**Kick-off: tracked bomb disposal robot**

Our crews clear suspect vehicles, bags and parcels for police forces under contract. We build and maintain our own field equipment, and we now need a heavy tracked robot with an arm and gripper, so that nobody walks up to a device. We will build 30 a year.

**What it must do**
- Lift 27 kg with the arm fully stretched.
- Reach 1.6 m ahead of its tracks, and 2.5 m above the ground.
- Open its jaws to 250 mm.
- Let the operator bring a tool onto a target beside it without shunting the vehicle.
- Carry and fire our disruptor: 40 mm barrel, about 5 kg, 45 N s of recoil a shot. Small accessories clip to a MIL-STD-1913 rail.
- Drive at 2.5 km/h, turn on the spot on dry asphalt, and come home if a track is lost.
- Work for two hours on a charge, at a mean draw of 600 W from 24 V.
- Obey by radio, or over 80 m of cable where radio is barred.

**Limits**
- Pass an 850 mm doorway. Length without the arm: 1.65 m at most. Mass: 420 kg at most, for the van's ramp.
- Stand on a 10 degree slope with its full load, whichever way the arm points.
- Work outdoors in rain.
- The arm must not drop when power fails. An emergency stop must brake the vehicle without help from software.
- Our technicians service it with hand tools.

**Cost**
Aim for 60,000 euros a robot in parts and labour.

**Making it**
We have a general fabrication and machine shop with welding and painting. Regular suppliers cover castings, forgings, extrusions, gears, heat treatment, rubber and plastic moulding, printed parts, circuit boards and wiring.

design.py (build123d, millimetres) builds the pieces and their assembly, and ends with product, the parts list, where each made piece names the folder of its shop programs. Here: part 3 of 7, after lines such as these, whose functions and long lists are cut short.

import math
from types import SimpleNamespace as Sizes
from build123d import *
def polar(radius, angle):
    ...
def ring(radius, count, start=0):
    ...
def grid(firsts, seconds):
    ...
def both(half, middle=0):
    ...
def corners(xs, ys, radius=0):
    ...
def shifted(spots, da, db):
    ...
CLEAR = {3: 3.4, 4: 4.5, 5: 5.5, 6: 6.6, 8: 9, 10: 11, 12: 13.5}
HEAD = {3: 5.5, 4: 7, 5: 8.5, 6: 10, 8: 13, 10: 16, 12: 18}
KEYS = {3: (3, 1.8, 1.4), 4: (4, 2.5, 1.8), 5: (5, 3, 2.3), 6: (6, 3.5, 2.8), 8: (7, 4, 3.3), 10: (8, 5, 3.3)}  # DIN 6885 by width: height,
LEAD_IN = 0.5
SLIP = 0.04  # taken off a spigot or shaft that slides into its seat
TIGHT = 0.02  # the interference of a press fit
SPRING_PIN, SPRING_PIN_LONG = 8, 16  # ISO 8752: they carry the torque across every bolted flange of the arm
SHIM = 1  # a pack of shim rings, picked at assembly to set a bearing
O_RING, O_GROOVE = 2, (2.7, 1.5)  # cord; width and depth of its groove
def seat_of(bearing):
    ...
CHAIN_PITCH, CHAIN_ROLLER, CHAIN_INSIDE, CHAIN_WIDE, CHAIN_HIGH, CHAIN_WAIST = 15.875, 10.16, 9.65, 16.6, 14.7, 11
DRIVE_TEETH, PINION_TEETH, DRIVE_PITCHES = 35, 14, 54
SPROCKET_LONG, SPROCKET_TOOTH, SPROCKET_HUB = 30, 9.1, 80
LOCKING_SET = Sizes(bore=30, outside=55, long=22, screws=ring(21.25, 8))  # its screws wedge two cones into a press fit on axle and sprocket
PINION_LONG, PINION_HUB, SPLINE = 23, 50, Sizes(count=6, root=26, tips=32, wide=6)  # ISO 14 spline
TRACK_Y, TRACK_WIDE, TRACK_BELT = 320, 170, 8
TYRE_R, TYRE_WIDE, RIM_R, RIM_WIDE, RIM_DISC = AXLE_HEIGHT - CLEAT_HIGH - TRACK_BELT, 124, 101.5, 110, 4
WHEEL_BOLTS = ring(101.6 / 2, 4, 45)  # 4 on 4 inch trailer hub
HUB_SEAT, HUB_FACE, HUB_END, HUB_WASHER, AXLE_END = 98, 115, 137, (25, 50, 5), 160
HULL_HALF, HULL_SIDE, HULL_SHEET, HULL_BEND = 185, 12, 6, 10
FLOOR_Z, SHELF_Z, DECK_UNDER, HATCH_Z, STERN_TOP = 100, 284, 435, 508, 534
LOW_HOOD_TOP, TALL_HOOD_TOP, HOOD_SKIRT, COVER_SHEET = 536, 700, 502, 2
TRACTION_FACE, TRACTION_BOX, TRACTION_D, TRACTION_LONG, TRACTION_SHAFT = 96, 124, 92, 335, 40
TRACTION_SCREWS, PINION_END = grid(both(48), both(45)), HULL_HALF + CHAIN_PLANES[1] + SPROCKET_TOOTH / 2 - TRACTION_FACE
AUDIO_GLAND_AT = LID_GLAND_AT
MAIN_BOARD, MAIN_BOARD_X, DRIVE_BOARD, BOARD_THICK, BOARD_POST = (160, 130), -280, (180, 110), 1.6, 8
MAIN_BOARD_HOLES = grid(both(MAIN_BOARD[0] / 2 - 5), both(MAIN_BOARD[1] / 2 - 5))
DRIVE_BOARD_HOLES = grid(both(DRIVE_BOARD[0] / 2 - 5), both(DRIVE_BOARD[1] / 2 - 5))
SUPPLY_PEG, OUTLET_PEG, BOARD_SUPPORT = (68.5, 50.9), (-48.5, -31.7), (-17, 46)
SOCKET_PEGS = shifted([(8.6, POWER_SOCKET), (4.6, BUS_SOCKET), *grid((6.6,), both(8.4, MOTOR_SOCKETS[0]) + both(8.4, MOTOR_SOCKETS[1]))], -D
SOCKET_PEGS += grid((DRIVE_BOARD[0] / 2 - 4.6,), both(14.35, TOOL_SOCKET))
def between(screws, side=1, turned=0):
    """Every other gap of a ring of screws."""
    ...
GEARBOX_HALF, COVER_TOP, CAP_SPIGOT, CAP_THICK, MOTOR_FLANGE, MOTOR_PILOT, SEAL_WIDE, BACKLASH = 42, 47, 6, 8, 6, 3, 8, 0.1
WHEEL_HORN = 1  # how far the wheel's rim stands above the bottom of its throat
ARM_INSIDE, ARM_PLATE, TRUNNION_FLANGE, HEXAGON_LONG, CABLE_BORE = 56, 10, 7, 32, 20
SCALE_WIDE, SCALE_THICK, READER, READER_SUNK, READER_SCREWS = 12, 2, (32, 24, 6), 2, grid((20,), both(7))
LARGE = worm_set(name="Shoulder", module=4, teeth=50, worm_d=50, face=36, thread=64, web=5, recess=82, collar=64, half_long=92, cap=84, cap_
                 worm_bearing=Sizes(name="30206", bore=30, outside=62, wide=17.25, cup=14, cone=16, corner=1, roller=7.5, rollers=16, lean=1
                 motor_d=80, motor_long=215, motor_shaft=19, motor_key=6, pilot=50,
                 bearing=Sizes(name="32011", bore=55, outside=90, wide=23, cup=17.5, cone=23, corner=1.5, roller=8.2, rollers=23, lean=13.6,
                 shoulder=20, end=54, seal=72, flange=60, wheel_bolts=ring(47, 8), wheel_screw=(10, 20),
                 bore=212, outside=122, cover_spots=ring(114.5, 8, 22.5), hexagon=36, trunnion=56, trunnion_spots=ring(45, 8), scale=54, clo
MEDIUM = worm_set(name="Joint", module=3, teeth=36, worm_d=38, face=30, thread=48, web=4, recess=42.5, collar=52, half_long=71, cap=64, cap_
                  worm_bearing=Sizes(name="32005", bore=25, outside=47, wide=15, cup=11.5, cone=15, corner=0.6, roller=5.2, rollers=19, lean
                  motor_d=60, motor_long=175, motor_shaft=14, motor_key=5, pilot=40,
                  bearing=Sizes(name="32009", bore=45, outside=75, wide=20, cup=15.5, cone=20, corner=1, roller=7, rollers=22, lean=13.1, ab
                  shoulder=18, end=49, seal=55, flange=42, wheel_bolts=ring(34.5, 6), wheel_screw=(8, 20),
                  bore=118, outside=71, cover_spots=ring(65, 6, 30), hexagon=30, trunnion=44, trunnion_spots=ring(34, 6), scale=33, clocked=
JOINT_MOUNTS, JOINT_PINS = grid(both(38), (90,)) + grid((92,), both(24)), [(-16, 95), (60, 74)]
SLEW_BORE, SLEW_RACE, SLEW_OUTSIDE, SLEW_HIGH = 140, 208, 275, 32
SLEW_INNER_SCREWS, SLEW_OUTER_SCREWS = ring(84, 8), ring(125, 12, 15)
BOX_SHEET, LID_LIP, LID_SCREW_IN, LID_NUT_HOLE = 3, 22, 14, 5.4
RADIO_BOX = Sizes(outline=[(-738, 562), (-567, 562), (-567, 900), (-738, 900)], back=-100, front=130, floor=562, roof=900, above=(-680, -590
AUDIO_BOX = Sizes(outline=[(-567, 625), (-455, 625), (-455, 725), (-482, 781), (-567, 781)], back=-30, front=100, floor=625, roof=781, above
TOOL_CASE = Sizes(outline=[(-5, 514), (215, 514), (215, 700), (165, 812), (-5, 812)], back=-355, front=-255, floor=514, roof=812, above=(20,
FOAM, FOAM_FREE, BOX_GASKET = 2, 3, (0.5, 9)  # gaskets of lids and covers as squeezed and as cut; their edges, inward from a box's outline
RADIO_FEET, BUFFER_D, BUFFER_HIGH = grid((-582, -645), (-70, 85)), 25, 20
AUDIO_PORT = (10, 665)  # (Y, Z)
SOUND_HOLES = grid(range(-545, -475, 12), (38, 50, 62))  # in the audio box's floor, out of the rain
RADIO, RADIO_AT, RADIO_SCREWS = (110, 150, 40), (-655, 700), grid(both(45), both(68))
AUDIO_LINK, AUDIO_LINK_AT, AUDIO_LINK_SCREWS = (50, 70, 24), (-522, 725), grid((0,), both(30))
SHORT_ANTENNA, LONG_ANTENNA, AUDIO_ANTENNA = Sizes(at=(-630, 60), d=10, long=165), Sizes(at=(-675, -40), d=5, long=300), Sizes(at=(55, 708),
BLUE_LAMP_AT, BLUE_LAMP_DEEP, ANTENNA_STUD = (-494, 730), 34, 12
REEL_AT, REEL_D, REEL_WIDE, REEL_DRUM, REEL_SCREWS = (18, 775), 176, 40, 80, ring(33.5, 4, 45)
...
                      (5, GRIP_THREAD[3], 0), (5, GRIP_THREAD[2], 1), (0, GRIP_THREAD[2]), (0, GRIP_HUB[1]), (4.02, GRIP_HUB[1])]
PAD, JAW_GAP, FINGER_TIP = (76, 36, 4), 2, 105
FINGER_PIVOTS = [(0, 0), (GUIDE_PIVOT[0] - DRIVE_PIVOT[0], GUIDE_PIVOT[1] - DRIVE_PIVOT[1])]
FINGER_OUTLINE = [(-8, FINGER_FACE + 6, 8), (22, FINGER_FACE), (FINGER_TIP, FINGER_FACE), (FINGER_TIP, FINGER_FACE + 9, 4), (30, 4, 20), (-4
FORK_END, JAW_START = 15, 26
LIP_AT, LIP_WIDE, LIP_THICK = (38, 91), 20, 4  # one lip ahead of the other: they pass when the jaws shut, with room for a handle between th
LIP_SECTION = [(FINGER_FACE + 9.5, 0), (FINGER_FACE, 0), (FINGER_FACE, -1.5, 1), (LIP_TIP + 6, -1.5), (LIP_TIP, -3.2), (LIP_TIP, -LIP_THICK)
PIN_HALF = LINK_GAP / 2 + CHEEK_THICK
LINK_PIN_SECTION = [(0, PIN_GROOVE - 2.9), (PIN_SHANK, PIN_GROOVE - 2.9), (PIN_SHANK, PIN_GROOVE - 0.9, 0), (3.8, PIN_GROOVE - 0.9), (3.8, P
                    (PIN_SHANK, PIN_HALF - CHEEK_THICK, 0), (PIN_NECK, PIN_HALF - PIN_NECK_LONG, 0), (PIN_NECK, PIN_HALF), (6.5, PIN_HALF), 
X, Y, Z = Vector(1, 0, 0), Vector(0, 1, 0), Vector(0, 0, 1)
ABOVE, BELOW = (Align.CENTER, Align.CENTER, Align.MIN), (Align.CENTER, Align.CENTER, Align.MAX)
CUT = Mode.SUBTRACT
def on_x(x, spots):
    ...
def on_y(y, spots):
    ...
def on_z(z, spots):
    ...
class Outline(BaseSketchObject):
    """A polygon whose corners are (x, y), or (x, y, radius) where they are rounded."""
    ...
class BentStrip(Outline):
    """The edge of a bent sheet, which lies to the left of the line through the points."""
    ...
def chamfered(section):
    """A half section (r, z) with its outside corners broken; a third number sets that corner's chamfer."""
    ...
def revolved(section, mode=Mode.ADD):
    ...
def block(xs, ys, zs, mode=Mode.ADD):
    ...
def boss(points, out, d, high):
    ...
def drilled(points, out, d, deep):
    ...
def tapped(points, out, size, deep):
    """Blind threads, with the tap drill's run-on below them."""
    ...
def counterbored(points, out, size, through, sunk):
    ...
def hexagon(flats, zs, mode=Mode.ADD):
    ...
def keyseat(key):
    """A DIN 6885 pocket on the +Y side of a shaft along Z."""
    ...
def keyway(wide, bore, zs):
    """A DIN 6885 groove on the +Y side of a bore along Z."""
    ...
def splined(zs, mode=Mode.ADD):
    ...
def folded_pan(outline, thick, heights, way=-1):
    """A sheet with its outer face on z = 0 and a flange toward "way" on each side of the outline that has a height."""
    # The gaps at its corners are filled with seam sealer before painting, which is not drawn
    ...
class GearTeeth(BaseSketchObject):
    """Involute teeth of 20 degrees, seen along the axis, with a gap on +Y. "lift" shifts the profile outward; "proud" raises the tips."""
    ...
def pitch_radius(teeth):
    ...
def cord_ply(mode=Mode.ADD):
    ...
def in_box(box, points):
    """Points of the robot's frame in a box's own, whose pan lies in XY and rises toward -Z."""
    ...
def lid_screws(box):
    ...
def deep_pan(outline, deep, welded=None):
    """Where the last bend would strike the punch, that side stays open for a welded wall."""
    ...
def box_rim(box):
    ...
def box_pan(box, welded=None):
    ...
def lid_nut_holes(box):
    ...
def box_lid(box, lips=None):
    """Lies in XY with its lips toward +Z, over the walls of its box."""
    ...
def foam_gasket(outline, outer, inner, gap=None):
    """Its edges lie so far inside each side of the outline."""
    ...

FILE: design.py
def make_camera_head():
    """Its z = 0 is its roof."""
    with BuildPart() as head:
        deep_pan(corners(both(HEAD_LONG / 2), both(HEAD_HALF)), HEAD_DEEP, welded=2)
        drilled([Vector(HEAD_LONG / 2, 0, -BOX_SHEET - ZOOM[2] / 2 - 4)], X, ZOOM_LENS + 0.8, BOX_SHEET)
        drilled([Vector(0, -HEAD_HALF, -HEAD_TOP)], -Y, SERVO_HUB + 2, BOX_SHEET)
        drilled(on_y(-HEAD_HALF, shifted(SERVO_SCREWS, 0, -HEAD_TOP)), -Y, CLEAR[4], BOX_SHEET)
        drilled(on_z(0, LAMP_SCREWS), Z, CLEAR[5], BOX_SHEET)
        drilled([Vector(), X * HOOK_X], Z, CLEAR[6], BOX_SHEET)
        drilled(on_z(0, [HEAD_PORT]), Z, HEAD_PORT_D, BOX_SHEET)
    return head.part


def make_camera_head_side():
    half = HEAD_LONG / 2
    with BuildPart() as wall:
        with BuildSketch(Plane.XZ.offset(-HEAD_HALF)):
            Outline([(-half, 0, 2 * BOX_SHEET), (half, 0, 2 * BOX_SHEET), (half, -HEAD_DEEP), (-half, -HEAD_DEEP)])
        extrude(amount=BOX_SHEET, dir=-Y)
        drilled([Vector(0, HEAD_HALF, -HEAD_TOP)], Y, 8.4, BOX_SHEET)
    return wall.part


# ---------------------------------------------------------------- upper arm

def arm_pins(side):
    """side: 1 on the right, -1 on the left."""
    return between(LARGE.trunnion_spots, side, LARGE.clocked) + shifted(between(MEDIUM.trunnion_spots, side, MEDIUM.clocked), *ELBOW)


def clip_screw(clip, side):
    at, heading = TRUNK_CLIPS[clip]
    return shifted([polar(CLIP_REACH, heading + 90 * side)], *at)[0]


def arm_plate(side, port, clip):
    """The trunnions' bores, pin holes and threads are cut in line through both plates after the arm is welded."""
    with BuildPart() as plate:
        with BuildSketch():
            Outline(ARM_OUTLINE)
            Circle(SHOULDER_EYE)
            with Locations(ELBOW):
                Circle(ELBOW_EYE)
        extrude(amount=ARM_PLATE)
        for s, centre in ((LARGE, (0, 0)), (MEDIUM, ELBOW)):
            drilled(on_z(0, [centre]), -Z, s.bearing.bore - 1, ARM_PLATE)
            drilled(on_z(0, shifted(ring(math.hypot(*s.trunnion_spots[0]), len(s.trunnion_spots), s.clocked), *centre)), -Z, 8, ARM_PLATE)
        drilled(on_z(0, arm_pins(side)), -Z, SPRING_PIN, ARM_PLATE)
        drilled(on_z(0, [port]), -Z, GROMMET_HOLE, ARM_PLATE)
        drilled(on_z(0, [clip_screw(clip, side)]), -Z, 5, ARM_PLATE)
    return plate.part


def make_upper_arm_right_plate():
    return arm_plate(1, ARM_PORTS[0], "shoulder")


def make_upper_arm_left_plate():
    return arm_plate(-1, ARM_PORTS[1], "elbow")


def arm_web(line):
    with BuildPart() as web:
        with BuildSketch():
            BentStrip(line, WEB_SHEET, WEB_BEND)
        extrude(amount=ARM_INSIDE, both=True)
    return web.part


def make_upper_arm_front_web():
    return arm_web(FRONT_WEB)


def make_upper_arm_rear_web():
    return arm_web(REAR_WEB[::-1])


# ---------------------------------------------------------------- forearm

def forearm_pins(side):
    return JOINT_PINS + [(WRIST_X - x, y) for x, y in WORM_BLOCK_PINS] * (side < 0)


def forearm_plate(side):
    """side: 1 on the right, -1 on the left. It is drawn where it stands, beside the forearm's middle plane."""
    out, face, bearing = Z * side, FORE_OUT * side, CABLE_BEARING if side > 0 else WRIST_BEARING
    with BuildPart() as plate:
        with BuildSketch(Plane.XY.offset(face)):
            Outline(FORE_OUTLINE)
            Circle(MEDIUM.outside + 0.3, mode=CUT)
            with Locations(FORE_PORT):
                Circle(FORE_PORT_D / 2, mode=CUT)
            if side > 0:  # the way of the elbow encoder's lead
                SlotOverall(2 * READER_SLOT, 12, mode=CUT)
        extrude(amount=-side * FORE_PLATE)
        with BuildSketch(Plane.XY.offset(face)):
            Outline(FORE_POCKET)
        extrude(amount=-side * FORE_POCKET_DEEP, mode=CUT)
        drilled([Vector(WRIST_X, 0, face)], out, seat_of(bearing), FORE_OUT - BEARING_FLOOR)
        drilled([Vector(WRIST_X, 0, face)], out, bearing.abutment, FORE_PLATE)
        counterbored(on_z(face, JOINT_MOUNTS + BRIDGE_SCREWS), out, 8, FORE_PLATE, 4.5)
        drilled(on_z(face, (RIGHT_POSTS if side > 0 else LEFT_POSTS)), out, 5, FORE_PLATE)
        drilled(on_z(face, forearm_pins(side)), out, SPRING_PIN, FORE_PLATE)
        for y, edge in ((NECK_TOP, Y), (NECK_BOTTOM, -Y)):
            tapped(on_y(y, [s for s in NECK_SCREWS if s[1] * side > 0]), edge, 4, 10)
        if side > 0:
            drilled(on_z(face, shifted(DRIVE_BOARD_HOLES, *FORE_BOARD_AT) + [(WRIST_X + y, WRIST_SCALE + x) for x, y in READER_SCREWS]), out, 3, FORE_PLATE)
            drilled(on_z(face, [clip_screw("forearm", side)]), out, 5, FORE_PLATE)
            drilled(on_z(face, CAMERA_FEET), out, 6, FORE_PLATE)
            drilled(on_z(face, shifted(RETAINER_SCREWS, WRIST_X, 0)), out, 3, FORE_PLATE)
        else:
            drilled(on_z(face, shifted(KEEPER_SCREWS, WRIST_X, 0)), out, 4, FORE_PLATE)
            drilled(on_z(face, shifted([polar(CASE_LUG.reach, 180 - angle) for angle in CASE_LUG.angles], WRIST_X, 0)), out, 5, FORE_PLATE)
            drilled([Vector(RECOIL_X - x, y, face) for x, y in ANCHOR_SCREWS], out, 8, FORE_PLATE)
            drilled([Vector(WRIST_X - x, y, face) for x, y in WORM_BLOCK_SCREWS], out, 8, FORE_PLATE)
            drilled(on_z(face, shifted(FIRING_POSTS, *FIRING_AT)), out, 13, FORE_PLATE)
            drilled(on_z(face, shifted(FIRING_SCREWS, *FIRING_AT)), out, CLEAR[5], FORE_PLATE)
    return plate.part


def make_forearm_left_plate():
    return forearm_plate(-1)


def make_forearm_right_plate():
    return forearm_plate(1)


def make_forearm_bridge():
    with BuildPart() as bridge:
        block(BRIDGE_X, (NECK_BOTTOM + 0.5, NECK_TOP - 0.5), both(GEARBOX_HALF))
        for out in (Z, -Z):
            tapped(on_z(out.Z * GEARBOX_HALF, BRIDGE_SCREWS), out, 8, 15)
    return bridge.part


def neck_cover(rail):
    with BuildPart() as cover:
        with BuildSketch():
            Outline(corners(NECK_X, both(FORE_OUT), 3))
        extrude(amount=NECK_SHEET)
        drilled(on_z(0, NECK_SCREWS), -Z, CLEAR[4], NECK_SHEET)
        if rail:
            drilled(on_z(0, TOOL_RAIL_SCREWS), -Z, 4, NECK_SHEET)
    return cover.part


def make_neck_top_cover():
    return neck_cover(True)


def make_neck_bottom_cover():
    return neck_cover(False)


def make_forearm_skid():
    """A runner under the neck's right edge; its z points down."""
    with BuildPart() as skid:
        with BuildSketch(Plane.XZ.offset(-GEARBOX_HALF)):
            Outline(SKID_OUTLINE)
        extrude(amount=FORE_PLATE, dir=Y)
        counterbored(on_z(SKID_OUTLINE[2][1], SKID_SCREWS), Z, 4, SKID_OUTLINE[2][1], SKID_OUTLINE[2][1] - NECK_SHEET)
    return skid.part


def make_accessory_rail():
    high = RAIL_SECTION[4][1]
    with BuildPart() as rail:
        with BuildSketch(Plane.YZ.offset(TOOL_RAIL_X[0])):
            Outline(RAIL_SECTION)
        extrude(amount=TOOL_RAIL_X[1] - TOOL_RAIL_X[0])
        with Locations((sum(TOOL_RAIL_X) / 2, 0, high)):
            with GridLocations(RAIL_PITCH, 0, 5, 1):
                Box(RAIL_SLOT, 30, RAIL_SLOT_DEEP, align=BELOW, mode=CUT)
        counterbored(on_z(high, TOOL_RAIL_SCREWS), Z, 4, high, high - RAIL_SEAT)
    return rail.part


def make_forearm_left_cover():
    with BuildPart() as cover:
        folded_pan(LEFT_COVER, COVER_SHEET, COVER_POST + COVER_SHEET - FOAM, 1)
        drilled(on_z(0, LEFT_POSTS), -Z, CLEAR[5], COVER_SHEET)
    return cover.part


def make_forearm_right_cover():
    with BuildPart() as cover:
        folded_pan(RIGHT_COVER, COVER_SHEET, COVER_POST + COVER_SHEET - FOAM)
        drilled(on_z(0, RIGHT_POSTS), Z, CLEAR[5], COVER_SHEET)
        with BuildSketch(Plane.YZ.offset(RIGHT_COVER[0][0])):  # the cables come in from behind
            Outline(COVER_NOTCH)
        extrude(amount=COVER_SHEET, mode=CUT)
    return cover.part


def cover_gasket(outline, gap=None):
    """At the rear it stands back from the cable port."""
    sides = len(outline) - 1
    return foam_gasket(outline, [0] * sides + [-3], [COVER_GASKET] * sides + [COVER_SHEET], gap)


def make_forearm_left_gasket():
    return cover_gasket(LEFT_COVER, GASKET_RELIEF)


def make_forearm_right_gasket():
    return cover_gasket(RIGHT_COVER, corners((ENTRY_X[0], ENTRY_X[1] + 1), ENTRY_Y))


def make_camera_clamp():
    """Stands on the forearm's right plate with z outward; a screw across the slit draws it shut."""
    mount = ARM_CAMERA
    radius, ear = mount.d / 2 + 5, mount.y + mount.d / 2 + 12
    with BuildPart() as clamp:
        with BuildSketch(Plane.YZ.offset(mount.clamp_x[0])):
            Outline([(mount.foot[0] - 8, 0), (mount.y + radius, 0, 3), (mount.y + radius, mount.out - PINCH_EAR - 4, 4.2), (ear, mount.out - PINCH_EAR - 4, 2), (ear, mount.out + PINCH_EAR, 1),
                     (mount.y + radius - 6, mount.out + PINCH_EAR, 4.2), (mount.y + radius / 2, mount.out + radius, 12), (mount.y - radius, mount.out + radius, 20), (mount.y - radius, CLAMP_FOOT, 4.2),
                     (mount.foot[0] - 8, CLAMP_FOOT, 2)])
            with Locations((mount.y, mount.out)):
                Circle(mount.d / 2, mode=CUT)
                Rectangle(mount.d, 2, align=(Align.MIN, Align.CENTER), mode=CUT)
        extrude(amount=mount.clamp_x[1] - mount.clamp_x[0])
        drilled(on_z(0, CAMERA_FEET), -Z, CLEAR[6], CLAMP_FOOT)
        drilled([Vector(CAMERA_PINCH)], Z, CLEAR[5], PINCH_EAR)
        tapped([Vector(CAMERA_PINCH)], Z, 5, 2 * PINCH_EAR - 1)
    return clamp.part


def make_recoil_bracket():
    """It holds the front ends of the two guide rods and of the damper's rod."""
    with BuildPart() as bracket:
        with BuildSketch(Plane.YZ):
            Outline(ANCHOR_OUTLINE)
        extrude(amount=ANCHOR_LONG)
        drilled(on_x(ANCHOR_LONG, RECOIL_RODS), X, RECOIL_ROD_D, ANCHOR_LONG - ANCHOR_WALL)
        drilled(on_x(ANCHOR_LONG, [DAMPER.at]), X, DAMPER.rod + 1, ANCHOR_LONG - ANCHOR_WALL)
        drilled(on_x(0, [*RECOIL_RODS, DAMPER.at]), -X, CLEAR[8], ANCHOR_WALL)
        drilled(on_z(0, ANCHOR_SCREWS), -Z, CLEAR[8], CLAMP_FOOT)
    return bracket.part


def make_disruptor_mount():
    """The cradle that recoils; two screws across the slit draw it shut on the barrel."""
    front, rear = CRADLE_X
    with BuildPart() as cradle:
        with BuildSketch(Plane.YZ.offset(front)):
            Outline(CRADLE_OUTLINE)
            with Locations(BARREL_AT):
                Circle(BARREL_D / 2, mode=CUT)
                Rectangle(BARREL_D, 2, align=(Align.MIN, Align.CENTER), mode=CUT)
        extrude(amount=rear - front)
        drilled(on_x(rear, RECOIL_RODS), X, RECOIL_BUSH[0], rear - front)
        drilled(on_x(rear, [DAMPER.at]), X, DAMPER_NOSE.d, rear - front)
        drilled(on_x(rear, [DAMPER.at]), X, DAMPER.d + 0.5, rear - front - DAMPER_NOSE.long)
        drilled(on_z(CRADLE_TOP, CRADLE_SCREWS), Z, CLEAR[6], CRADLE_TOP - BARREL_AT[1])
        tapped(on_z(CRADLE_TOP, CRADLE_SCREWS), Z, 6, 42)
    return cradle.part


# ---------------------------------------------------------------- wrist: its cross plates lie in XY (the wrist's Y and Z), with z along the tool

def make_wrist_drive_hub():
    with BuildPart() as hub:
        revolved(chamfered(DRIVE_HUB_SECTION))
        drilled(on_z(CORE_HALF, HUB_SCREWS), -Z, CLEAR[8], WRIST_GEAR_Z)
        drilled(on_z(CORE_HALF, HUB_PINS), -Z, SPRING_PIN, WRIST_GEAR_Z)
    return hub.part


def make_wrist_cable_hub():
    with BuildPart() as hub:
        revolved(chamfered(CABLE_HUB_SECTION))
        counterbored(on_z(HUB_FLANGE, HUB_SCREWS), Z, 8, HUB_FLANGE - CORE_HALF, HUB_FLANGE - HUB_SCREW_SEAT)
    return hub.part


def make_wrist_spacer():
    with BuildPart() as spacer:
        revolved(chamfered(WRIST_SPACER_SECTION))
    return spacer.part


def make_wrist_bearing_keeper():
    with BuildPart() as keeper:
        revolved(chamfered(KEEPER_SECTION))
        drilled(on_z(KEEPER_TOP, KEEPER_SCREWS), Z, CLEAR[4], KEEPER_TOP - FORE_OUT)
    return keeper.part


def make_wrist_bearing_retainer():
    with BuildPart() as retainer:
        with BuildSketch():
            Circle(RETAINER_R)
            Circle(CABLE_BEARING.abutment / 2, mode=CUT)
        extrude(amount=RETAINER_THICK)
        drilled(on_z(0, RETAINER_SCREWS), -Z, CLEAR[3], RETAINER_THICK)
    return retainer.part

def make_wrist_tube():
    """The hubs pass through its windows to the guide; a bead of sealant closes the gap round each."""
    with BuildPart() as tube:
        with BuildSketch(Plane.XY.offset(TUBE_X[0])):
            Outline(corners(TUBE_Y, both(TUBE_HALF), TUBE_WALL))
            Outline(corners((TUBE_Y[0] + TUBE_WALL, TUBE_Y[1] - TUBE_WALL), both(ROOM_HALF)), mode=CUT)
        extrude(amount=TUBE_X[1] - TUBE_X[0])
        for out in (Y, -Y):
            drilled([out * TUBE_HALF], out, TUBE_WINDOW, TUBE_WALL)
            drilled(on_y(out.Y * TUBE_HALF, TAIL_SCREWS), out, CLEAR[5], TUBE_WALL)
            drilled(on_y(out.Y * TUBE_HALF, TAIL_SCREWS), out, 10.5, TAIL_SUNK)
        drilled(on_x(TUBE_Y[0], GUIDE_FEET), -X, CLEAR[6], TUBE_WALL)
    return tube.part


def make_spindle_guide():
    rib, (rear, front), bore = STOP_RIB, GUIDE_X, GUIDE_BUSH[1] / 2
    with BuildPart() as guide:
        with BuildSketch(Plane.XY.offset(GUIDE_X[0])):
            Outline(corners((TUBE_FLOOR + GUIDE_REBATE, GUIDE_ROOF), both(CORE_HALF)))
            Outline(corners((TUBE_FLOOR, GUIDE_ROOF), both(CORE_HALF - GUIDE_REBATE)))
            Circle(bore, mode=CUT)
        extrude(amount=front - rear)
        with BuildSketch(Plane.XZ.offset(CORE_HALF)):
            Outline([(bore, rear), (rib.top, rear), (rib.top, rear + rib.tip, 3), (GUIDE_ROOF, rear + rib.foot, rib.root), (GUIDE_ROOF, front), (bore, front)])
        extrude(amount=rib.thick, dir=Y)
        for out in (Y, -Y):
            drilled([out * CORE_HALF], out, HUB_PILOT, PILOT_DEEP)
            tapped([Vector(y, out.Y * CORE_HALF, x) for x, y in HUB_SCREWS], out, 8, 14)
        drilled(on_y(-CORE_HALF, GUIDE_PINS), -Y, SPRING_PIN, SPRING_PIN_LONG / 2 + 0.5)
        for start, floor in GUIDE_GROOVES:  # the harness turns up from the hub in this stepped groove
            with BuildSketch(Plane.XZ.offset(-CORE_HALF)):
                Outline(corners((start, GUIDE_ROOF + 20), both(8.5), 6.5))
            extrude(amount=CORE_HALF - floor, mode=CUT)
        tapped(on_x(TUBE_FLOOR, GUIDE_FEET), -X, 6, 13.5)
        tapped(on_z(GUIDE_X[1], GUIDE_SCREWS), Z, 5, 10)
        tapped(on_z(GUIDE_X[0], WALL_SCREWS), -Z, 5, 11)
    return guide.part


def make_wrist_nose_plate():
    with BuildPart() as plate:
        with BuildSketch():
            Outline(corners(TUBE_Y, both(TUBE_HALF), TUBE_WALL))
            Circle(WIPER_D / 2, mode=CUT)
        extrude(amount=NOSE_THICK)
        drilled(on_z(0, GUIDE_SCREWS), -Z, CLEAR[5], NOSE_THICK)
        drilled(on_z(NOSE_THICK, GUIDE_SCREWS), Z, 10.5, 3)
        drilled([Vector(GRIP_CAMERA_Y, z, 0) for z, _ in CAMERA_SCREWS], -Z, CLEAR[4], NOSE_THICK)
        drilled([Vector(GRIP_CAMERA_Y + CAMERA_LEAD[1], -CAMERA_LEAD[0], 0)], -Z, 14, NOSE_THICK)
    return plate.part


def make_wrist_motor_wall():
    thick = GUIDE_X[0] - WALL_X
    with BuildPart() as wall:
        with BuildSketch():
            Outline(corners(ROOM_Y, both(ROOM_HALF - 1), CORE_CORNER))
            Circle(GUIDE_BUSH[0] / 2 + 1, mode=CUT)
            Outline([(GUIDE_ROOF, -22.5, 22), (WALL_NOTCH, -22.5, 22), (WALL_NOTCH, ROOM_HALF + 5), (GUIDE_ROOF, ROOM_HALF + 5)], mode=CUT)  # the roll motor and the harness pass
        extrude(amount=thick)
        counterbored(on_z(0, WALL_SCREWS), -Z, 5, thick, 5)
        drilled(on_z(0, [SCREW_AT]), -Z, COUPLING_D + 2, thick)
        drilled(on_z(thick, [SCREW_AT]), Z, SLIDE_MOTOR.boss + 0.1, 2.5)
        counterbored(on_z(0, shifted(SLIDE_MOTOR.spots, *SCREW_AT)), -Z, 3, thick, 3)
        drilled(on_z(0, [ROD_AT]), -Z, ROD_D + 0.05, ROD_SEAT)
    return wall.part


def make_wrist_tail_plate():
    with BuildPart() as plate:
        with BuildSketch(Plane.XY.offset(TAIL_X[0])):
            Outline(corners(TUBE_Y, both(TUBE_HALF), TUBE_WALL))
        extrude(amount=TUBE_X[0] - TAIL_X[0])
        with BuildSketch(Plane.XY.offset(TUBE_X[0])):
            Outline(corners(ROOM_Y, both(CORE_HALF), CORE_CORNER))
        extrude(amount=TAIL_X[1] - TUBE_X[0])
        drilled(on_z(TAIL_X[0], [SCREW_AT]), -Z, seat_of(SCREW_BEARING), 2 * SCREW_BEARING.wide)
        drilled(on_z(TAIL_X[0], [SCREW_AT]), -Z, 18, TAIL_X[1] - TAIL_X[0])
        tapped(on_z(TAIL_X[0], shifted(THRUST_CAP_SCREWS, *SCREW_AT)), -Z, 4, 10)
        drilled(on_z(TAIL_X[1], [ROD_AT]), Z, ROD_D + 0.05, ROD_SEAT + 0.2)
        for out in (Y, -Y):
            tapped(on_y(out.Y * CORE_HALF, TAIL_SCREWS), out, 5, 11)
        tapped(on_z(TAIL_X[1], [STOP_AT]), Z, 5, 12)
    return plate.part


def make_thrust_cap():
    with BuildPart() as cap:
        revolved(chamfered(THRUST_CAP_SECTION))
        drilled(on_z(0, THRUST_CAP_SCREWS), -Z, CLEAR[4], 4)
    return cap.part


def make_guide_rod():
    with BuildPart() as rod:
        revolved(chamfered(ROD_SECTION))
    return rod.part


def make_screw_coupling():
    """Two set screws bear on the flats of the motor's shaft and the lead screw's journal."""
    with BuildPart() as coupling:
        revolved(chamfered(COUPLING_SECTION))
        drilled([Z * COUPLING_X[1]], Z, COUPLING_BORE, COUPLING_X[1] - COUPLING_X[0])
        drilled([Vector(0, COUPLING_D / 2, z) for z in COUPLING_SCREWS], Y, 4, COUPLING_D / 2)
    return coupling.part


def make_carriage():
    rear, front = CARRIAGE_X
    with BuildPart() as carriage:
        with BuildSketch(Plane.XY.offset(rear)):
            Outline(CARRIAGE_OUTLINE)
            Circle(ROLL_BEARING.outside / 2 - 2.5, mode=CUT)
        extrude(amount=front - rear)
        for z, out in ((rear, -Z), (front, Z)):
            drilled([Z * z], out, seat_of(ROLL_BEARING), ROLL_BEARING.wide)
        drilled([Vector(ROLL_CENTRES, 0, front)], Z, ROLL_MOTOR.d + 1, front - rear - ROLL_WALL)
        drilled([Vector(ROLL_CENTRES, 0, rear)], -Z, ROLL_MOTOR.boss + SLIP, ROLL_WALL)
        counterbored(on_z(rear, shifted(ROLL_MOTOR.spots, ROLL_CENTRES, 0)), -Z, 4, ROLL_WALL, 4)
        drilled(on_z(rear, [SCREW_AT]), -Z, 20.2, front - rear)
        tapped(on_z(rear, shifted(NUT_SCREWS, *SCREW_AT)), -Z, 4, 10)
        drilled(on_z(rear, [ROD_AT]), -Z, ROD_BUSH[0], front - rear)
        tapped(on_z(rear, SLIP_POSTS), -Z, 3, 8)
    return carriage.part


def make_roll_spindle():
    with BuildPart() as spindle:
        revolved(chamfered(SPINDLE_SECTION))
        keyseat(ROLL_KEY)
        drilled(on_z(FLANGE_X, FLANGE_SCREWS), Z, 6, 10)
        drilled(on_z(FLANGE_X, [FLANGE_PIN]), Z, DOWEL_HOLE, 10)
    return spindle.part


def make_roll_gear():
    with BuildPart() as gear:
        with BuildSketch():
            GearTeeth(ROLL_MODULE, ROLL_TEETH, ROLL_BACKLASH)
        extrude(amount=ROLL_FACE + 2)
        revolved(chamfered(ROLL_GEAR_SECTION), Mode.INTERSECT)
        keyway(ROLL_KEY.wide, ROLL_KEY.shaft, (0, ROLL_FACE + 2))
    return gear.part


def make_roll_pinion():
    with BuildPart() as pinion:
        with BuildSketch():
            GearTeeth(ROLL_MODULE, ROLL_PINION, ROLL_BACKLASH)
        extrude(amount=ROLL_FACE)
        revolved(chamfered(ROLL_PINION_SECTION), Mode.INTERSECT)
        keyway(ROLL_MOTOR.key, ROLL_MOTOR.shaft, (0, ROLL_FACE))
    return pinion.part


def make_slip_ring_plate():
    with BuildPart() as plate:
        with BuildSketch():
            Outline([(-37, -33, 4), (-22, -33, 4), (23, -12, 6), (23, 12, 6), (15, 34, 5), (-37, 34, 4)])
            Circle(10, mode=CUT)
        extrude(amount=BOX_SHEET)
        drilled(on_z(0, SLIP_POSTS), -Z, CLEAR[3], BOX_SHEET)
        drilled(on_z(0, [HOME_AT]), -Z, 8.4, BOX_SHEET)
        drilled(on_z(0, SLIP_SCREWS), -Z, 3, BOX_SHEET)
    return plate.part


# ---------------------------------------------------------------- gripper

def make_grip_motor_mount():
    with BuildPart() as mount:
        revolved(chamfered(GRIP_MOUNT_SECTION))
        drilled(on_z(0, FLANGE_SCREWS), -Z, CLEAR[6], MOUNT_FLANGE)
        drilled(on_z(0, [FLANGE_PIN]), -Z, 6.1, MOUNT_FLANGE)
        counterbored(on_z(MOUNT_FACE, GRIP_MOTOR.spots), Z, 3, MOUNT_FACE + BASE_PILOT, 2)
    return mount.part


def make_gripper_base():
    """Turned about z, the tool's axis; two lugs stand between the palm plates."""
    with BuildPart() as base:
        revolved(chamfered(BASE_SECTION))
        with BuildSketch(Plane.XY.offset(BASE_THICK)):
            Circle(FLANGE_D)
            for side in (-1, 1):
                Outline(corners(both(LINK_GAP / 2), (side * LUG_INSIDE, side * FLANGE_D * 0.6)), mode=CUT)
        extrude(amount=LUG_END, mode=CUT)
        drilled(on_z(0, FLANGE_SCREWS), -Z, CLEAR[6], BASE_THICK)
        drilled(on_z(0, [FLANGE_PIN]), -Z, 6.1, BASE_THICK)
        drilled([Vector(LINK_GAP / 2, y, x) for x, y in LUG_SCREWS], X, 6.1, LINK_GAP)
    return base.part


def make_palm_plate():
    with BuildPart() as plate:
        with BuildSketch():
            Outline(PALM_OUTLINE)
        extrude(amount=CHEEK_THICK)
        block((0, max(x for x, *_ in PALM_OUTLINE)), both(NUT_WAY.wide / 2), (CHEEK_THICK - NUT_WAY.deep, CHEEK_THICK), CUT)
        drilled(on_z(0, LUG_SCREWS), -Z, 6.1, CHEEK_THICK)
        drilled([Vector(x, side * y, 0) for x, y in (DRIVE_PIVOT, GUIDE_PIVOT) for side in (-1, 1)], -Z, PIN_D, CHEEK_THICK)
    return plate.part


def gripper_link(crank):
    with BuildPart() as link:
        with BuildSketch() as profile:
            SlotCenterPoint((LINK_LONG / 2, 0), (0, 0), LINK_WIDE)
            if crank:  # its round head lies in the nut's notch
                with Locations(Rot(0, 0, CRANK_ANGLE)):
                    Outline([(0, -8), (CRANK, -3.5), (CRANK, 3.5), (0, 8)])
                with Locations(polar(CRANK, CRANK_ANGLE)):
                    Circle(CRANK_HEAD / 2)
                flanks = profile.edges().filter_by(GeomType.LINE).sort_by(SortBy.LENGTH)[:2]
                fillet(flanks.vertices(), 3.2)
        extrude(amount=LINK_THICK / 2, both=True)
        drilled(on_z(LINK_THICK / 2, [(0, 0), (LINK_LONG, 0)]), Z, LINK_BUSH, LINK_THICK)
    return link.part


def make_drive_link():
    return gripper_link(True)


def make_guide_link():
    return gripper_link(False)


def gripper_finger(under, at):
    """Its lip stands on the face that lies underneath: -1 on the left finger, 1 on the right one, which is turned over."""
    with BuildPart() as finger:
        with BuildSketch():
            Outline(FINGER_OUTLINE)
        extrude(amount=PAD[1] / 2, both=True)
        block((-40, FORK_END), both(50), both(LINK_GAP / 2), CUT)
        for side in (-1, 1):
            block((-40, JAW_START), both(50), (side * PIN_HALF, side * PAD[1]), CUT)
        drilled(on_z(PIN_HALF, FINGER_PIVOTS), Z, PIN_D, 2 * PIN_HALF)
        with BuildSketch(Plane.YZ.offset(at - LIP_WIDE / 2)):  # its tongue passes under the other finger
            Outline([(y, under * (PAD[1] / 2 - z), *radius) for y, z, *radius in LIP_SECTION])
        extrude(amount=LIP_WIDE)
    return finger.part


def make_left_finger():
    return gripper_finger(-1, LIP_AT[0])


def make_right_finger():
    return gripper_finger(1, LIP_AT[1])


def make_finger_pad():
    with BuildPart() as pad:
        with BuildSketch():
            RectangleRounded(PAD[0], PAD[1], 3)
        extrude(amount=PAD[2])
    return pad.part


def make_grip_screw():
    with BuildPart() as screw:
        revolved(chamfered(GRIP_SCREW_SECTION))
        keyway(GRIP_MOTOR.key, GRIP_MOTOR.shaft, GRIP_KEYWAY)
    return screw.part


def make_grip_nut():
    with BuildPart() as nut:
        with BuildSketch():
            RectangleRounded(*GRIP_NUT, 2)
            for side in (-1, 1):
                Outline(corners(both(CRANK_HEAD / 2 + 0.1), (side * GRIP_NOTCH, side * GRIP_NUT[1]), 4.5), mode=CUT)
        extrude(amount=LINK_THICK / 2, both=True)
        Box(GRIP_NUT[0], NUT_WAY.wide - NUT_WAY.play, LINK_THICK + 2 * NUT_WAY.deep)
        drilled([X * GRIP_NUT[0] / 2], X, GRIP_THREAD[0], GRIP_NUT[0])
    return nut.part


def make_link_pin():
    with BuildPart() as pin:
        revolved(chamfered(LINK_PIN_SECTION))
    return pin.part


# ---------------------------------------------------------------- deck equipment

def make_radio_box():
    box = RADIO_BOX
    front = box.outline[1][0]
    with BuildPart() as pan:
        box_pan(box, welded=3)
        drilled(in_box(box, on_z(box.floor, RADIO_FEET)), -Y, CLEAR[6], BOX_SHEET)
        drilled(in_box(box, on_z(box.roof, [SHORT_ANTENNA.at, LONG_ANTENNA.at, FAIRLEAD_AT])), Y, CLEAR[10], BOX_SHEET)
        drilled(in_box(box, on_x(front, [AUDIO_PORT])), X, GROMMET_HOLE, BOX_SHEET)
        drilled(on_z(0, shifted(RADIO_SCREWS, *RADIO_AT)), Z, CLEAR[4], BOX_SHEET)
    return pan.part


def make_radio_box_rear_wall():
    box = RADIO_BOX
    rear, rim = box.outline[0][0], box_rim(box)
    with BuildPart() as wall:
        with BuildSketch(Plane.YZ.offset(rear)):
            Outline([(box.back, box.floor, 2 * BOX_SHEET), (rim, box.floor), (rim, box.roof), (box.back, box.roof, 2 * BOX_SHEET)])
        extrude(amount=BOX_SHEET)
        drilled(on_x(rear, shifted(REEL_FOOT_SCREWS, *REEL_AT)), -X, CLEAR[4], BOX_SHEET)
        drilled(on_x(rear, [REEL_AT]), -X, 24, BOX_SHEET)
    return wall.part


def make_radio_box_lid():
    with BuildPart() as lid:
        box_lid(RADIO_BOX)
    return lid.part


def make_audio_box():
    box = AUDIO_BOX
    front = box.outline[1][0]
    with BuildPart() as pan:  # open behind, where it is welded to the radio box
        folded_pan(box.outline, BOX_SHEET, [box_rim(box) - box.back] * 4 + [0])
        lid_nut_holes(box)
        drilled(in_box(box, on_x(front, [AUDIO_ANTENNA.at])), X, CLEAR[10], BOX_SHEET)
        drilled(in_box(box, on_z(box.floor, [AUDIO_GLAND_AT])), -Y, 12.4, BOX_SHEET)
        drilled(on_z(0, shifted(AUDIO_LINK_SCREWS, *AUDIO_LINK_AT)), Z, CLEAR[4], BOX_SHEET)
        drilled(in_box(box, on_z(box.floor, SOUND_HOLES)), -Y, 5.5, BOX_SHEET)
    return pan.part


def make_audio_box_lid():
    with BuildPart() as lid:
        box_lid(AUDIO_BOX, [LID_LIP] * 4 + [0])
        drilled(on_z(0, [BLUE_LAMP_AT]), -Z, 22.3, COVER_SHEET)  # IEC 60947-5-1 panel hole
    return lid.part


def reel_flange(bore):
    with BuildSketch() as disc:
        Circle(REEL_D / 2)
        Circle(bore / 2, mode=CUT)
        with PolarLocations(REEL_WINDOWS, 6):
            Circle(REEL_WINDOW / 2, mode=CUT)
    extrude(disc.sketch, BOX_SHEET)
    drilled(on_z(0, REEL_SCREWS), -Z, CLEAR[4], BOX_SHEET)


def make_reel_flange():
    with BuildPart() as flange:
        reel_flange(REEL_ROOM)
    return flange.part


def make_reel_outer_flange():
    with BuildPart() as flange:
        reel_flange(22.4)
        drilled(on_z(0, SLIP_SCREWS), -Z, 3, BOX_SHEET)
        drilled(on_z(0, [REEL_KNOB]), -Z, CLEAR[4], BOX_SHEET)
    return flange.part


def make_reel_spindle():
    with BuildPart() as spindle:
        revolved(chamfered(REEL_SPINDLE_SECTION))
        drilled(on_z(0, REEL_FOOT_SCREWS), -Z, 4, REEL_FOOT)
    return spindle.part


def make_reel_drum():
    with BuildPart() as drum:
        revolved(chamfered(REEL_DRUM_SECTION))
        for z, out in zip(DRUM_Z, (-Z, Z)):
            tapped(on_z(z, REEL_SCREWS), out, 4, 9)
    return drum.part


def fairlead_end():
    """Where the arm ends, and the way that it points there; it rises from the origin and bends over toward -X."""
    (x, z), (dx, dz) = polar(FAIRLEAD_BEND, FAIRLEAD_TURN), polar(1, FAIRLEAD_TURN + 90)
    return Vector(x - FAIRLEAD_BEND + dx * FAIRLEAD_DROP, 0, FAIRLEAD_RISE + z + dz * FAIRLEAD_DROP), Vector(dx, 0, dz)


def make_fairlead_arm():
    end, way = fairlead_end()
    with BuildPart() as arm:
        with BuildLine(Plane.XZ):
            Line((0, 0), (0, FAIRLEAD_RISE))
            bow = CenterArc((-FAIRLEAD_BEND, FAIRLEAD_RISE), FAIRLEAD_BEND, 0, FAIRLEAD_TURN)
            Line(bow @ 1, (end.X, end.Z))
        with BuildSketch():
            Circle(FAIRLEAD_D / 2)
        sweep()
        with Locations(Plane(Vector(), z_dir=-Z), Plane(end, z_dir=way)):
            tapped([Vector()], Z, 10, FAIRLEAD_TAP)
    return arm.part


def make_fairlead_stay():
    """Welded under the radio box; the arm hangs through its eye."""
    end, way = fairlead_end()
    eye = end + way * (RADIO_BOX.floor - STAY_THICK / 2 - RADIO_BOX.roof - end.Z) / way.Z
    with BuildPart() as stay:
        with BuildSketch():
            SlotCenterPoint((eye.X / 2, 0), (0, 0), STAY_WIDE)
        extrude(amount=-STAY_THICK)
        drilled([X * eye.X], Z, FAIRLEAD_D + 1.5, STAY_THICK)
    return stay.part


def make_side_shelf():
    with BuildPart() as shelf:
        with BuildSketch(Plane.YZ):
            BentStrip([(-HULL_HALF, DECK_UNDER), (-HULL_HALF, SHELF_TOP), (-400, SHELF_TOP)], SHELF_SHEET, HULL_BEND)
        extrude(amount=300, both=True)
        with BuildSketch():
            Outline(SHELF_OUTLINE)
        extrude(amount=SHELF_TOP, mode=Mode.INTERSECT)
        drilled(on_y(-HULL_HALF, SHELF_SCREWS), Y, CLEAR[8], SHELF_SHEET)
        drilled(on_z(SHELF_TOP, TOOL_CASE_SCREWS), Z, CLEAR[6], SHELF_SHEET)
        drilled(on_z(SHELF_TOP, [TOOL_TUBE_AT]), Z, 14, SHELF_SHEET)  # drain
        drilled([p - Z * BUFFER_HIGH for p in lid_screws(TOOL_CASE)[1][0]], Z, 14, SHELF_SHEET)  # a key reaches the case lid's lower screws
    return shelf.part


def make_tool_tube():
    with BuildPart() as tube:
        with BuildSketch():
            Circle(TOOL_TUBE_D / 2)
            Circle(TOOL_TUBE_D / 2 - TOOL_TUBE_WALL, mode=CUT)
        extrude(amount=TOOL_TUBE_LONG)
    return tube.part


def make_tool_case():
    box = TOOL_CASE
    with BuildPart() as pan:
        box_pan(box)
        drilled(in_box(box, on_z(box.floor, TOOL_CASE_SCREWS)), -Y, CLEAR[6], BOX_SHEET)
        drilled(in_box(box, on_z(box.roof, HANDLE_SCREWS)), Y, CLEAR[5], BOX_SHEET)
    return pan.part


def make_tool_case_lid():
    with BuildPart() as lid:
        box_lid(TOOL_CASE)
        drilled(on_z(0, [CASE_KNOB_AT]), -Z, CLEAR[4], COVER_SHEET)
    return lid.part


# ---------------------------------------------------------------- boards

def bare_board(size, holes, small_peg, large_pegs=()):
    with BuildPart() as board:
        Box(*size, BOARD_THICK, align=ABOVE)
        drilled(on_z(0, holes), -Z, 3.2, BOARD_THICK)
        drilled(on_z(0, [small_peg]), -Z, 1.8, BOARD_THICK)
        if large_pegs:
            drilled(on_z(0, large_pegs), -Z, 3, BOARD_THICK)
    return board.part


def make_main_board():
    return bare_board(MAIN_BOARD, MAIN_BOARD_HOLES, SUPPLY_PEG)


def make_drive_board():
    return bare_board(DRIVE_BOARD, DRIVE_BOARD_HOLES, OUTLET_PEG, SOCKET_PEGS)


# ---------------------------------------------------------------- standard parts and bought units, drawn simply to their sizes

BUTTON_HEAD = {3: 5.7, 4: 7.6, 5: 9.5, 6: 10.5, 8: 14}
SOCKET = {3: 2.5, 4: 3, 5: 4, 6: 5, 8: 6, 10: 8, 12: 10}


def shank(size, long):
    tip = min(0.12 * size, 0.6)
    return [(0, -long), (size / 2 - tip, -long), (size / 2, tip - long), (size / 2, 0)]


def make_cap_screw(size, long):
    with BuildPart() as screw:
        revolved(shank(size, long) + [(HEAD[size] / 2, 0), (HEAD[size] / 2, 0.9 * size), (HEAD[size] / 2 - 0.09 * size, size), (0, size)])
        hexagon(SOCKET[size], (0.45 * size, size), CUT)
    return screw.part


def make_button_screw(size, long):
    r, high = BUTTON_HEAD[size] / 2, 0.55 * size
    with BuildPart() as screw:
        revolved(shank(size, long) + [(r, 0), (r, 0.15 * high), (0.9 * r, 0.4 * high), (0.5 * r, high), (0, high)])
        hexagon(0.63 * size, (0.4 * high, high), CUT)
    return screw.part


def make_wheel_bolt():
    with BuildPart() as bolt:
        revolved(shank(12, 20) + [(0, 0)])
        hexagon(18, (0, 7.5))
    return bolt.part


def make_bracket_bolt():
    with BuildPart() as bolt:
        revolved(shank(10, 25) + [(11.1, 0), (11.1, 1.5), (7, 3), (0, 3)])
        hexagon(15, (0, 9.2))
    return bolt.part


def make_set_screw(size, long):
    with BuildPart() as screw:
        revolved(shank(size, long) + [(0, 0)])
        hexagon(size / 2, (-size / 2, 0), CUT)
    return screw.part


def make_nut(size, flats, high, collar=0):
    with BuildPart() as nut:
        hexagon(flats, (0, high))
        if collar:
            boss([Z * high], Z, 0.87 * flats, collar)
        drilled([Vector()], -Z, size, high + collar)
    return nut.part


def make_ring(bore, outside, wide):
    with BuildPart() as ring_part:
        revolved(corners((bore / 2, outside / 2), (0, wide)))
    return ring_part.part


def make_shim(bore, outside):
    return make_ring(bore + 0.2, outside - 0.2, SHIM)


def make_o_ring(s):
    with BuildPart() as seal:
        Torus(s.bore / 2 - O_GROOVE[1] + O_RING / 2, O_RING / 2)
    return seal.part


def make_spring_pin():
    """As fitted; it is 8.5 across when free."""
    with BuildPart() as pin:
        revolved(chamfered([(2.5, -SPRING_PIN_LONG, 0), (SPRING_PIN / 2 + TIGHT, -SPRING_PIN_LONG), (SPRING_PIN / 2 + TIGHT, 0), (2.5, 0, 0)]))
        block((0, SPRING_PIN), both(0.3), (-SPRING_PIN_LONG, 0), CUT)
    return pin.part


def make_lip_seal(bore, outside):
    with BuildPart() as seal:
        revolved([(bore / 2, 1), (bore / 2 + 2.5, 1), (bore / 2 + 2.5, 5.5), (outside / 2 - 1.2, 5.5), (outside / 2 - 1.2, 0), (outside / 2, 0), (outside / 2, SEAL_WIDE - 1), (bore / 2, SEAL_WIDE - 1)])
    return seal.part


def roller_cones(b):
    """Of a taper bearing: the height where its cones meet, the way from there to a roller's middle, and the roller's own taper."""
    slant = (b.bore + b.outside) / 4 / math.sin(math.radians(b.lean))
    return b.wide - 0.53 * b.cone - slant * math.cos(math.radians(b.lean)), slant, math.atan(b.roller / 2 / slant)


def make_cup(b):
    apex, _, taper = roller_cones(b)
    slope = math.tan(math.radians(b.lean) + taper)
    with BuildPart() as cup:
        revolved([(0.04 - apex * slope, 0), (b.outside / 2, 0, b.corner), (b.outside / 2, b.cup), (0.04 + (b.cup - apex) * slope, b.cup)])
    return cup.part


def make_cone(b):
    apex, slant, taper = roller_cones(b)
    low, high = b.wide - 0.87 * b.cone, b.wide - 0.19 * b.cone  # the raceway lies between two ribs
    small, large = ((z - apex) * math.tan(math.radians(b.lean) - taper) + 0.05 for z in (low, high))
    cage, flare, long = (b.bore + b.outside) / 4 + 0.2 * b.roller, 0.41 * b.cone * math.tan(math.radians(b.lean)), high - low
    with BuildPart() as cone:
        with Locations((0, 0, (low + high) / 2)):
            Cone(cage - flare, cage + flare, 0.82 * b.cone)
            Cone(cage - flare - 0.12 * b.roller, cage + flare - 0.12 * b.roller, 0.82 * b.cone, mode=CUT)
        with Locations(*[Rot(0, 0, 360 * k / b.rollers) * Pos(0, 0, apex) * Rot(0, b.lean, 0) * Pos(0, 0, slant) for k in range(b.rollers)]):
            Cone((slant - long / 2) * math.tan(taper), (slant + long / 2) * math.tan(taper), long)
        revolved([(b.bore / 2, b.wide - b.cone), (small + 0.12 * b.roller, b.wide - b.cone), (small + 0.12 * b.roller, low), (small, low), (large, high), (large + 0.35 * b.roller, high),
                  (large + 0.35 * b.roller, b.wide), (b.bore / 2, b.wide, b.corner)])
    return cone.part


def make_outer_ring(b):
    middle, ball = (b.bore + b.outside) / 4, (b.outside - b.bore) / 9
    with BuildPart() as outer:
        revolved([(middle + 0.3, 0), (b.outside / 2, 0), (b.outside / 2, b.wide), (middle + 0.3, b.wide), (middle + 0.3, b.wide / 2 + ball), (middle + 0.3 + ball, b.wide / 2), (middle + 0.3, b.wide / 2 - ball)])
    return outer.part


def make_inner_ring(b):  # the balls are drawn as one ridge
    middle, ball = (b.bore + b.outside) / 4 - 0.3, (b.outside - b.bore) / 9 + 0.57
    with BuildPart() as inner:
        revolved([(b.bore / 2, 0.4), (b.bore / 2 + 0.4, 0), (middle, 0), (middle, b.wide / 2 - ball), (middle + ball, b.wide / 2), (middle, b.wide / 2 + ball), (middle, b.wide), (b.bore / 2 + 0.4, b.wide), (b.bore / 2, b.wide - 0.4)])
    return inner.part


def make_slewing_inner_ring():
    race, middle = SLEW_RACE / 2 - 0.3, SLEW_HIGH / 2
    with BuildPart() as inner:
        revolved([(SLEW_BORE / 2, 0), (race, 0), (race, middle - 7.57), (race + 7.57, middle), (race, middle + 7.57), (race, SLEW_HIGH - 2), (SLEW_BORE / 2, SLEW_HIGH - 2)])
        counterbored(on_z(SLEW_HIGH - 2, SLEW_INNER_SCREWS), Z, 10, SLEW_HIGH, 14)
    return inner.part


def make_slewing_outer_ring():
    race, middle = SLEW_RACE / 2 + 0.3, SLEW_HIGH / 2
    with BuildPart() as outer:
        revolved([(SLEW_OUTSIDE / 2, 2), (race, 2), (race, middle - 7), (race + 7, middle), (race, middle + 7), (race, SLEW_HIGH), (SLEW_OUTSIDE / 2, SLEW_HIGH)])
        drilled(on_z(SLEW_HIGH, SLEW_OUTER_SCREWS), Z, 10, SLEW_HIGH)
    return outer.part


def make_axle_lock_nut():
    with BuildPart() as nut:
        revolved([(17.5, 0), (22, 0), (26, 2), (26, 8), (17.5, 8)])
        with PolarLocations(26, 4):
            Box(4, 5, 16, mode=CUT)
    return nut.part


def make_key(key):
    with BuildPart() as part:
        with BuildSketch():
            SlotOverall(key.long, key.wide)
        extrude(amount=KEYS[key.wide][0])
        chamfer(part.faces().filter_by(Axis.Z).edges(), 0.3 if key.wide < 10 else 0.5)
    return part.part


def in_its_seat(key):
    return Location(Plane((0, key.shaft / 2 - KEYS[key.wide][1], key.at), x_dir=Z, z_dir=Y))


def make_circlip(groove, thick, back, lug, hole, gap):
    inner, across = groove / 2, gap / 2 + hole
    with BuildPart() as clip:
        with BuildSketch() as flat:
            with Locations((0, 0.2 * back)):
                Circle(inner + 0.8 * back)
            with Locations((-across, -0.6 * inner), (across, -0.6 * inner)):
                Rectangle(2 * hole, inner + lug, align=(Align.CENTER, Align.MAX))
            Circle(inner + lug, mode=Mode.INTERSECT)
            Circle(inner, mode=CUT)
            Rectangle(gap, inner + 2 * lug, align=(Align.CENTER, Align.MAX), mode=CUT)
            fillet(flat.vertices(), 0.15 * back)
            with Locations(*grid(both(across), (-math.sqrt((inner + lug - hole) ** 2 - across**2),))):
                Circle(hole / 2, mode=CUT)  # for the pliers
        extrude(amount=thick)
    return clip.part


def sprocket_blank(teeth, hub, long):
    """Its teeth are centred on z = 0, with a gap on +Y; its hub points to +z, or to -z if "long" is negative."""
    radius, seat = pitch_radius(teeth), CHAIN_ROLLER / 2 + 0.05
    with BuildSketch() as plate:
        Circle(radius + 3.4)
        with PolarLocations(radius, teeth, 90):
            Outline([(-seat / math.sin(math.radians(25)), 0, seat), (6, -8.42), (6, 8.42)], mode=CUT)
    extrude(plate.sketch, SPROCKET_TOOTH / 2, both=True)
    boss([Vector()], Z * math.copysign(1, long), hub, abs(long) - SPROCKET_TOOTH / 2)

def make_sprocket(teeth):
    with BuildPart() as sprocket:
        sprocket_blank(teeth, SPROCKET_HUB, SPROCKET_LONG)
        Hole(LOCKING_SET.outside / 2)
    return sprocket.part


def make_motor_sprocket():
    with BuildPart() as sprocket:
        sprocket_blank(PINION_TEETH, PINION_HUB, -PINION_LONG)
        splined(both(PINION_LONG), CUT)
    return sprocket.part


def make_locking_assembly():
    """Two slit cones below z = 0 and the screws that draw them together, as tightened."""  # they are drawn as one
    s = LOCKING_SET
    with BuildPart() as rings:
        revolved(chamfered(corners((s.bore / 2 - TIGHT, s.outside / 2 + TIGHT), (-s.long, 0), LEAD_IN)))
        boss(on_z(-s.long, s.screws), -Z, HEAD[6], 6)
        with BuildSketch(Plane.XY.offset(-s.long - 6)):
            with Locations(*s.screws):
                RegularPolygon(SOCKET[6] / 2, 6, major_radius=False)
        extrude(amount=3.3, mode=CUT)
    return rings.part


def make_chain(layout):  # inner and outer links are drawn as one
    with BuildPart() as chain:
        with BuildSketch(Plane.XY.offset(CHAIN_INSIDE / 2), Plane.XY.offset(-CHAIN_WIDE / 2)):
            for side, mode in ((1, Mode.ADD), (-1, CUT)):
                edge = []
                for pin, following in zip(layout.pins, layout.pins[1:] + layout.pins[:1]):
                    out = Z.cross(following - pin).normalized() * side
                    edge += [tuple(pin + (following - pin) * share + out * high / 2)[:2] for share, high in ((0.18, CHAIN_HIGH), (0.5, CHAIN_WAIST), (0.82, CHAIN_HIGH))]
                Outline(edge, mode=mode)
        extrude(amount=(CHAIN_WIDE - CHAIN_INSIDE) / 2)
        with Locations(*layout.pins):
            Cylinder(CHAIN_ROLLER / 2, CHAIN_INSIDE)
    return chain.part


def make_track_cord():
    with BuildPart() as cord:
        cord_ply()
    return cord.part


def make_wheel_rim():
    half, disc = RIM_WIDE / 2, HULL_HALF + HUB_FACE - TRACK_Y
    with BuildPart() as rim:
        revolved([(30.1, disc), (RIM_R - 12, disc, 3), (RIM_R - 3, disc - 22), (RIM_R - 3, -half - 3, 5), (RIM_R + 12, -half - 3), (RIM_R + 12, -half), (RIM_R, -half), (RIM_R, half), (RIM_R + 12, half),
                  (RIM_R + 12, half + 3), (RIM_R - 3, half + 3, 5), (RIM_R - 3, disc - 10), (RIM_R - 9, disc + RIM_DISC, 6), (30.1, disc + RIM_DISC)])
        drilled(on_z(disc, WHEEL_BOLTS), -Z, CLEAR[12], RIM_DISC)
        boss([Vector(0, RIM_R - 2, half - 14)], -Y, 8, 24)  # valve
    return rim.part


def make_tyre():
    def wall(inset):
        side = [(RIM_R, RIM_WIDE / 2 - inset), (RIM_R + 13, RIM_WIDE / 2 - inset), (RIM_R + 34, TYRE_WIDE / 2 - inset, 30), (TYRE_R - inset, TYRE_WIDE / 2 - inset, 16 - inset)]
        return side + [(p[0], -p[1], *p[2:]) for p in side[::-1]]

    with BuildPart() as tyre:
        revolved(wall(0) + wall(10)[::-1])
        with Locations((0, 0, TYRE_WIDE / 2), Rot(0, 0, 9) * Pos(0, 0, -TYRE_WIDE / 2)):
            with PolarLocations(TYRE_R, 20):
                Box(12, 12, TYRE_WIDE - 30, mode=CUT)  # tread
    return tyre.part


def make_traction_gear_motor():
    """A bevel gearbox below z = 0, with motor, brake and encoder along +X."""
    middle = -TRACTION_D / 2 - 1
    with BuildPart() as case:
        with BuildSketch():
            RectangleRounded(TRACTION_BOX, TRACTION_BOX, 14)
        extrude(amount=2 * middle)
        boss([Vector()], Z, 50, HULL_SHEET)
        boss([Z * middle], X, TRACTION_D, TRACTION_LONG - 50)
        boss([Z * middle], X, TRACTION_D - 8, TRACTION_LONG)
        drilled([Z * HULL_SHEET], Z, TRACTION_SHAFT + 0.1, 40)
        drilled(on_z(0, TRACTION_SCREWS), Z, 8, 16)
    return case.part


def make_traction_motor_shaft():
    seat, end = PINION_END - PINION_LONG, PINION_END - 1
    with BuildPart() as shaft:
        revolved(chamfered(corners((0, TRACTION_SHAFT / 2), (HULL_SHEET - 40, seat), LEAD_IN)))
        splined((seat, end))
        drilled([Z * end], Z, 8, 20)
    return shaft.part


def make_worm(s):
    """Single start, right-handed; the motor's keyed shaft enters at +Z. A crest faces +X at z = 0."""
    root, over, slope = s.worm_d / 2 - 1.25 * s.module, s.worm_d / 2 + s.module + 0.5, math.tan(math.radians(20))
    narrow, wide = (s.lead / 4 + (r - s.worm_d / 2) * slope for r in (root, over))
    with BuildPart() as groove:
        with BuildLine():
            Helix(s.lead, s.lead, s.worm_d / 2)
        with BuildSketch(Plane.XZ):
            Outline([(root, -narrow), (over, -wide), (over, wide), (root, narrow)])
        sweep(is_frenet=True)
    with BuildPart() as shaft:
        revolved(chamfered(s.worm_section))
        for turn in range(-3, 4):
            with Locations((0, 0, (turn - 0.5) * s.lead)):
                add(groove.part, mode=CUT)
        keyway(s.motor_key, s.motor_shaft, (s.worm_end - 1.5 * s.motor_shaft, s.worm_end))
    return shaft.part


def make_worm_wheel(s):
    """Throated: tips, flanks and roots wrap round the worm, so that each tooth bears along a line."""
    twist = math.degrees(math.tan(math.radians(s.helix)) / (s.wheel_d / 2))
    with BuildPart() as wheel:
        for z in (k * s.face / 6 for k in range(-3, 4)):
            root, throat = (r - math.sqrt(r**2 - z**2) for r in (s.worm_d / 2 + 1.25 * s.module, s.worm_d / 2 - s.module))
            with BuildSketch(Plane.XY.offset(z)):
                GearTeeth(s.module, s.teeth, BACKLASH, s.helix, z * twist, root, min(throat, WHEEL_HORN))
        loft()
        for out in (Z, -Z):
            drilled([out * s.face / 2], out, 2 * s.recess, s.face / 2 - s.web)
        drilled([Z * s.web], Z, s.collar, 2 * s.web)
        drilled(on_z(s.web, s.wheel_bolts if s.bearing else HUB_SCREWS), Z, CLEAR[s.wheel_screw[0] if s.bearing else 8], 2 * s.web)
        drilled(on_z(s.web, between(s.wheel_bolts) if s.bearing else HUB_PINS), Z, SPRING_PIN, 2 * s.web)
    return wheel.part


def make_worm_motor(s):
    """Square flange, planetary gearhead, motor, brake and encoder below z = 0."""
    r, long = s.motor_d / 2, s.motor_long
    with BuildPart() as case:
        revolved([(0, MOTOR_PILOT), (s.pilot / 2 - SLIP / 2, MOTOR_PILOT), (s.pilot / 2 - SLIP / 2, 0), (r, 0), (r, -0.33 * long), (r - 2, -0.33 * long), (r - 2, -0.36 * long), (r, -0.36 * long),
                  (r, -0.8 * long), (r - 2, -0.8 * long), (r - 2, -long, 3), (0, -long)])
        with BuildSketch():
            RectangleRounded(s.cap, s.cap, 5)
        extrude(amount=-MOTOR_FLANGE)
        drilled(on_z(0, s.cap_spots), Z, CLEAR[s.cap_screw[0]], MOTOR_FLANGE)
        drilled([Z * MOTOR_PILOT], Z, s.motor_shaft + 0.1, MOTOR_PILOT + 25)
        drilled([Z * -15], Z, s.motor_shaft + 10.1, 10)  # its output bearing
    return case.part


def make_worm_motor_shaft(s):
    start = CAP_THICK + CAP_SPIGOT + 1
    with BuildPart() as shaft:
        revolved(chamfered(corners((0, s.motor_shaft / 2 - 0.01), (-25, start + 1.6 * s.motor_shaft), LEAD_IN)))
        boss([Z * -25], Z, s.motor_shaft + 10, 10)
        block(both(s.motor_key / 2 - 0.01), (0, s.motor_shaft / 2 + KEYS[s.motor_key][2] - 0.3), (start, start + 1.3 * s.motor_shaft))
    return shaft.part


def make_gear_motor(m):
    with BuildPart() as case:
        revolved([(0, 2), (m.boss / 2, 2), (m.boss / 2, 0), (m.d / 2, 0), (m.d / 2, -0.4 * m.long), (m.d / 2 - 0.5, -0.4 * m.long), (m.d / 2 - 0.5, 14 - m.long), (m.d / 2 - 2, 14 - m.long), (m.d / 2 - 2, -m.long), (0, -m.long)])
        drilled([Z * 2], Z, m.shaft + 0.1, 14)
        drilled(on_z(0, m.spots), Z, m.screw, 8)
    return case.part


def make_gear_motor_shaft(m):
    with BuildPart() as shaft:
        revolved(chamfered(corners((0, m.shaft / 2), (-12, m.reach), LEAD_IN)))
        if m.key:
            block(both(m.key / 2), (0, m.shaft / 2 + KEYS[m.key][2] - 0.3), (max(m.reach - 19, 3), m.reach - 1))
        else:
            block(both(m.shaft), (m.shaft / 2 - 1, m.shaft), (3, m.reach), CUT)
    return shaft.part


def make_lead_screw():
    journal, seat, end = SLIDE_MOTOR.shaft / 2, TAIL_X[0] + 2 * SCREW_BEARING.wide, GUIDE_X[0] - SLIDE_MOTOR.reach - 0.5
    with BuildPart() as screw:
        revolved([(0, TAIL_X[0] - 8.5), (4, TAIL_X[0] - 8.5), (4, seat), (6, seat), (6, COUPLING_X[0] - 0.5), (journal, COUPLING_X[0] - 0.5), (journal, end, LEAD_IN), (0, end)])
        block(both(journal), (journal - 1, journal), (COUPLING_X[0] + 1, end), CUT)
    return screw.part


def make_lead_screw_nut():
    with BuildPart() as nut:
        with BuildSketch():
            SlotOverall(39, 20, rotation=90)
        extrude(amount=-5)
        boss([Z * 3], -Z, 20, 27)
        Hole(6.05)
        drilled(on_z(0, NUT_SCREWS), Z, CLEAR[4], 5)
    return nut.part
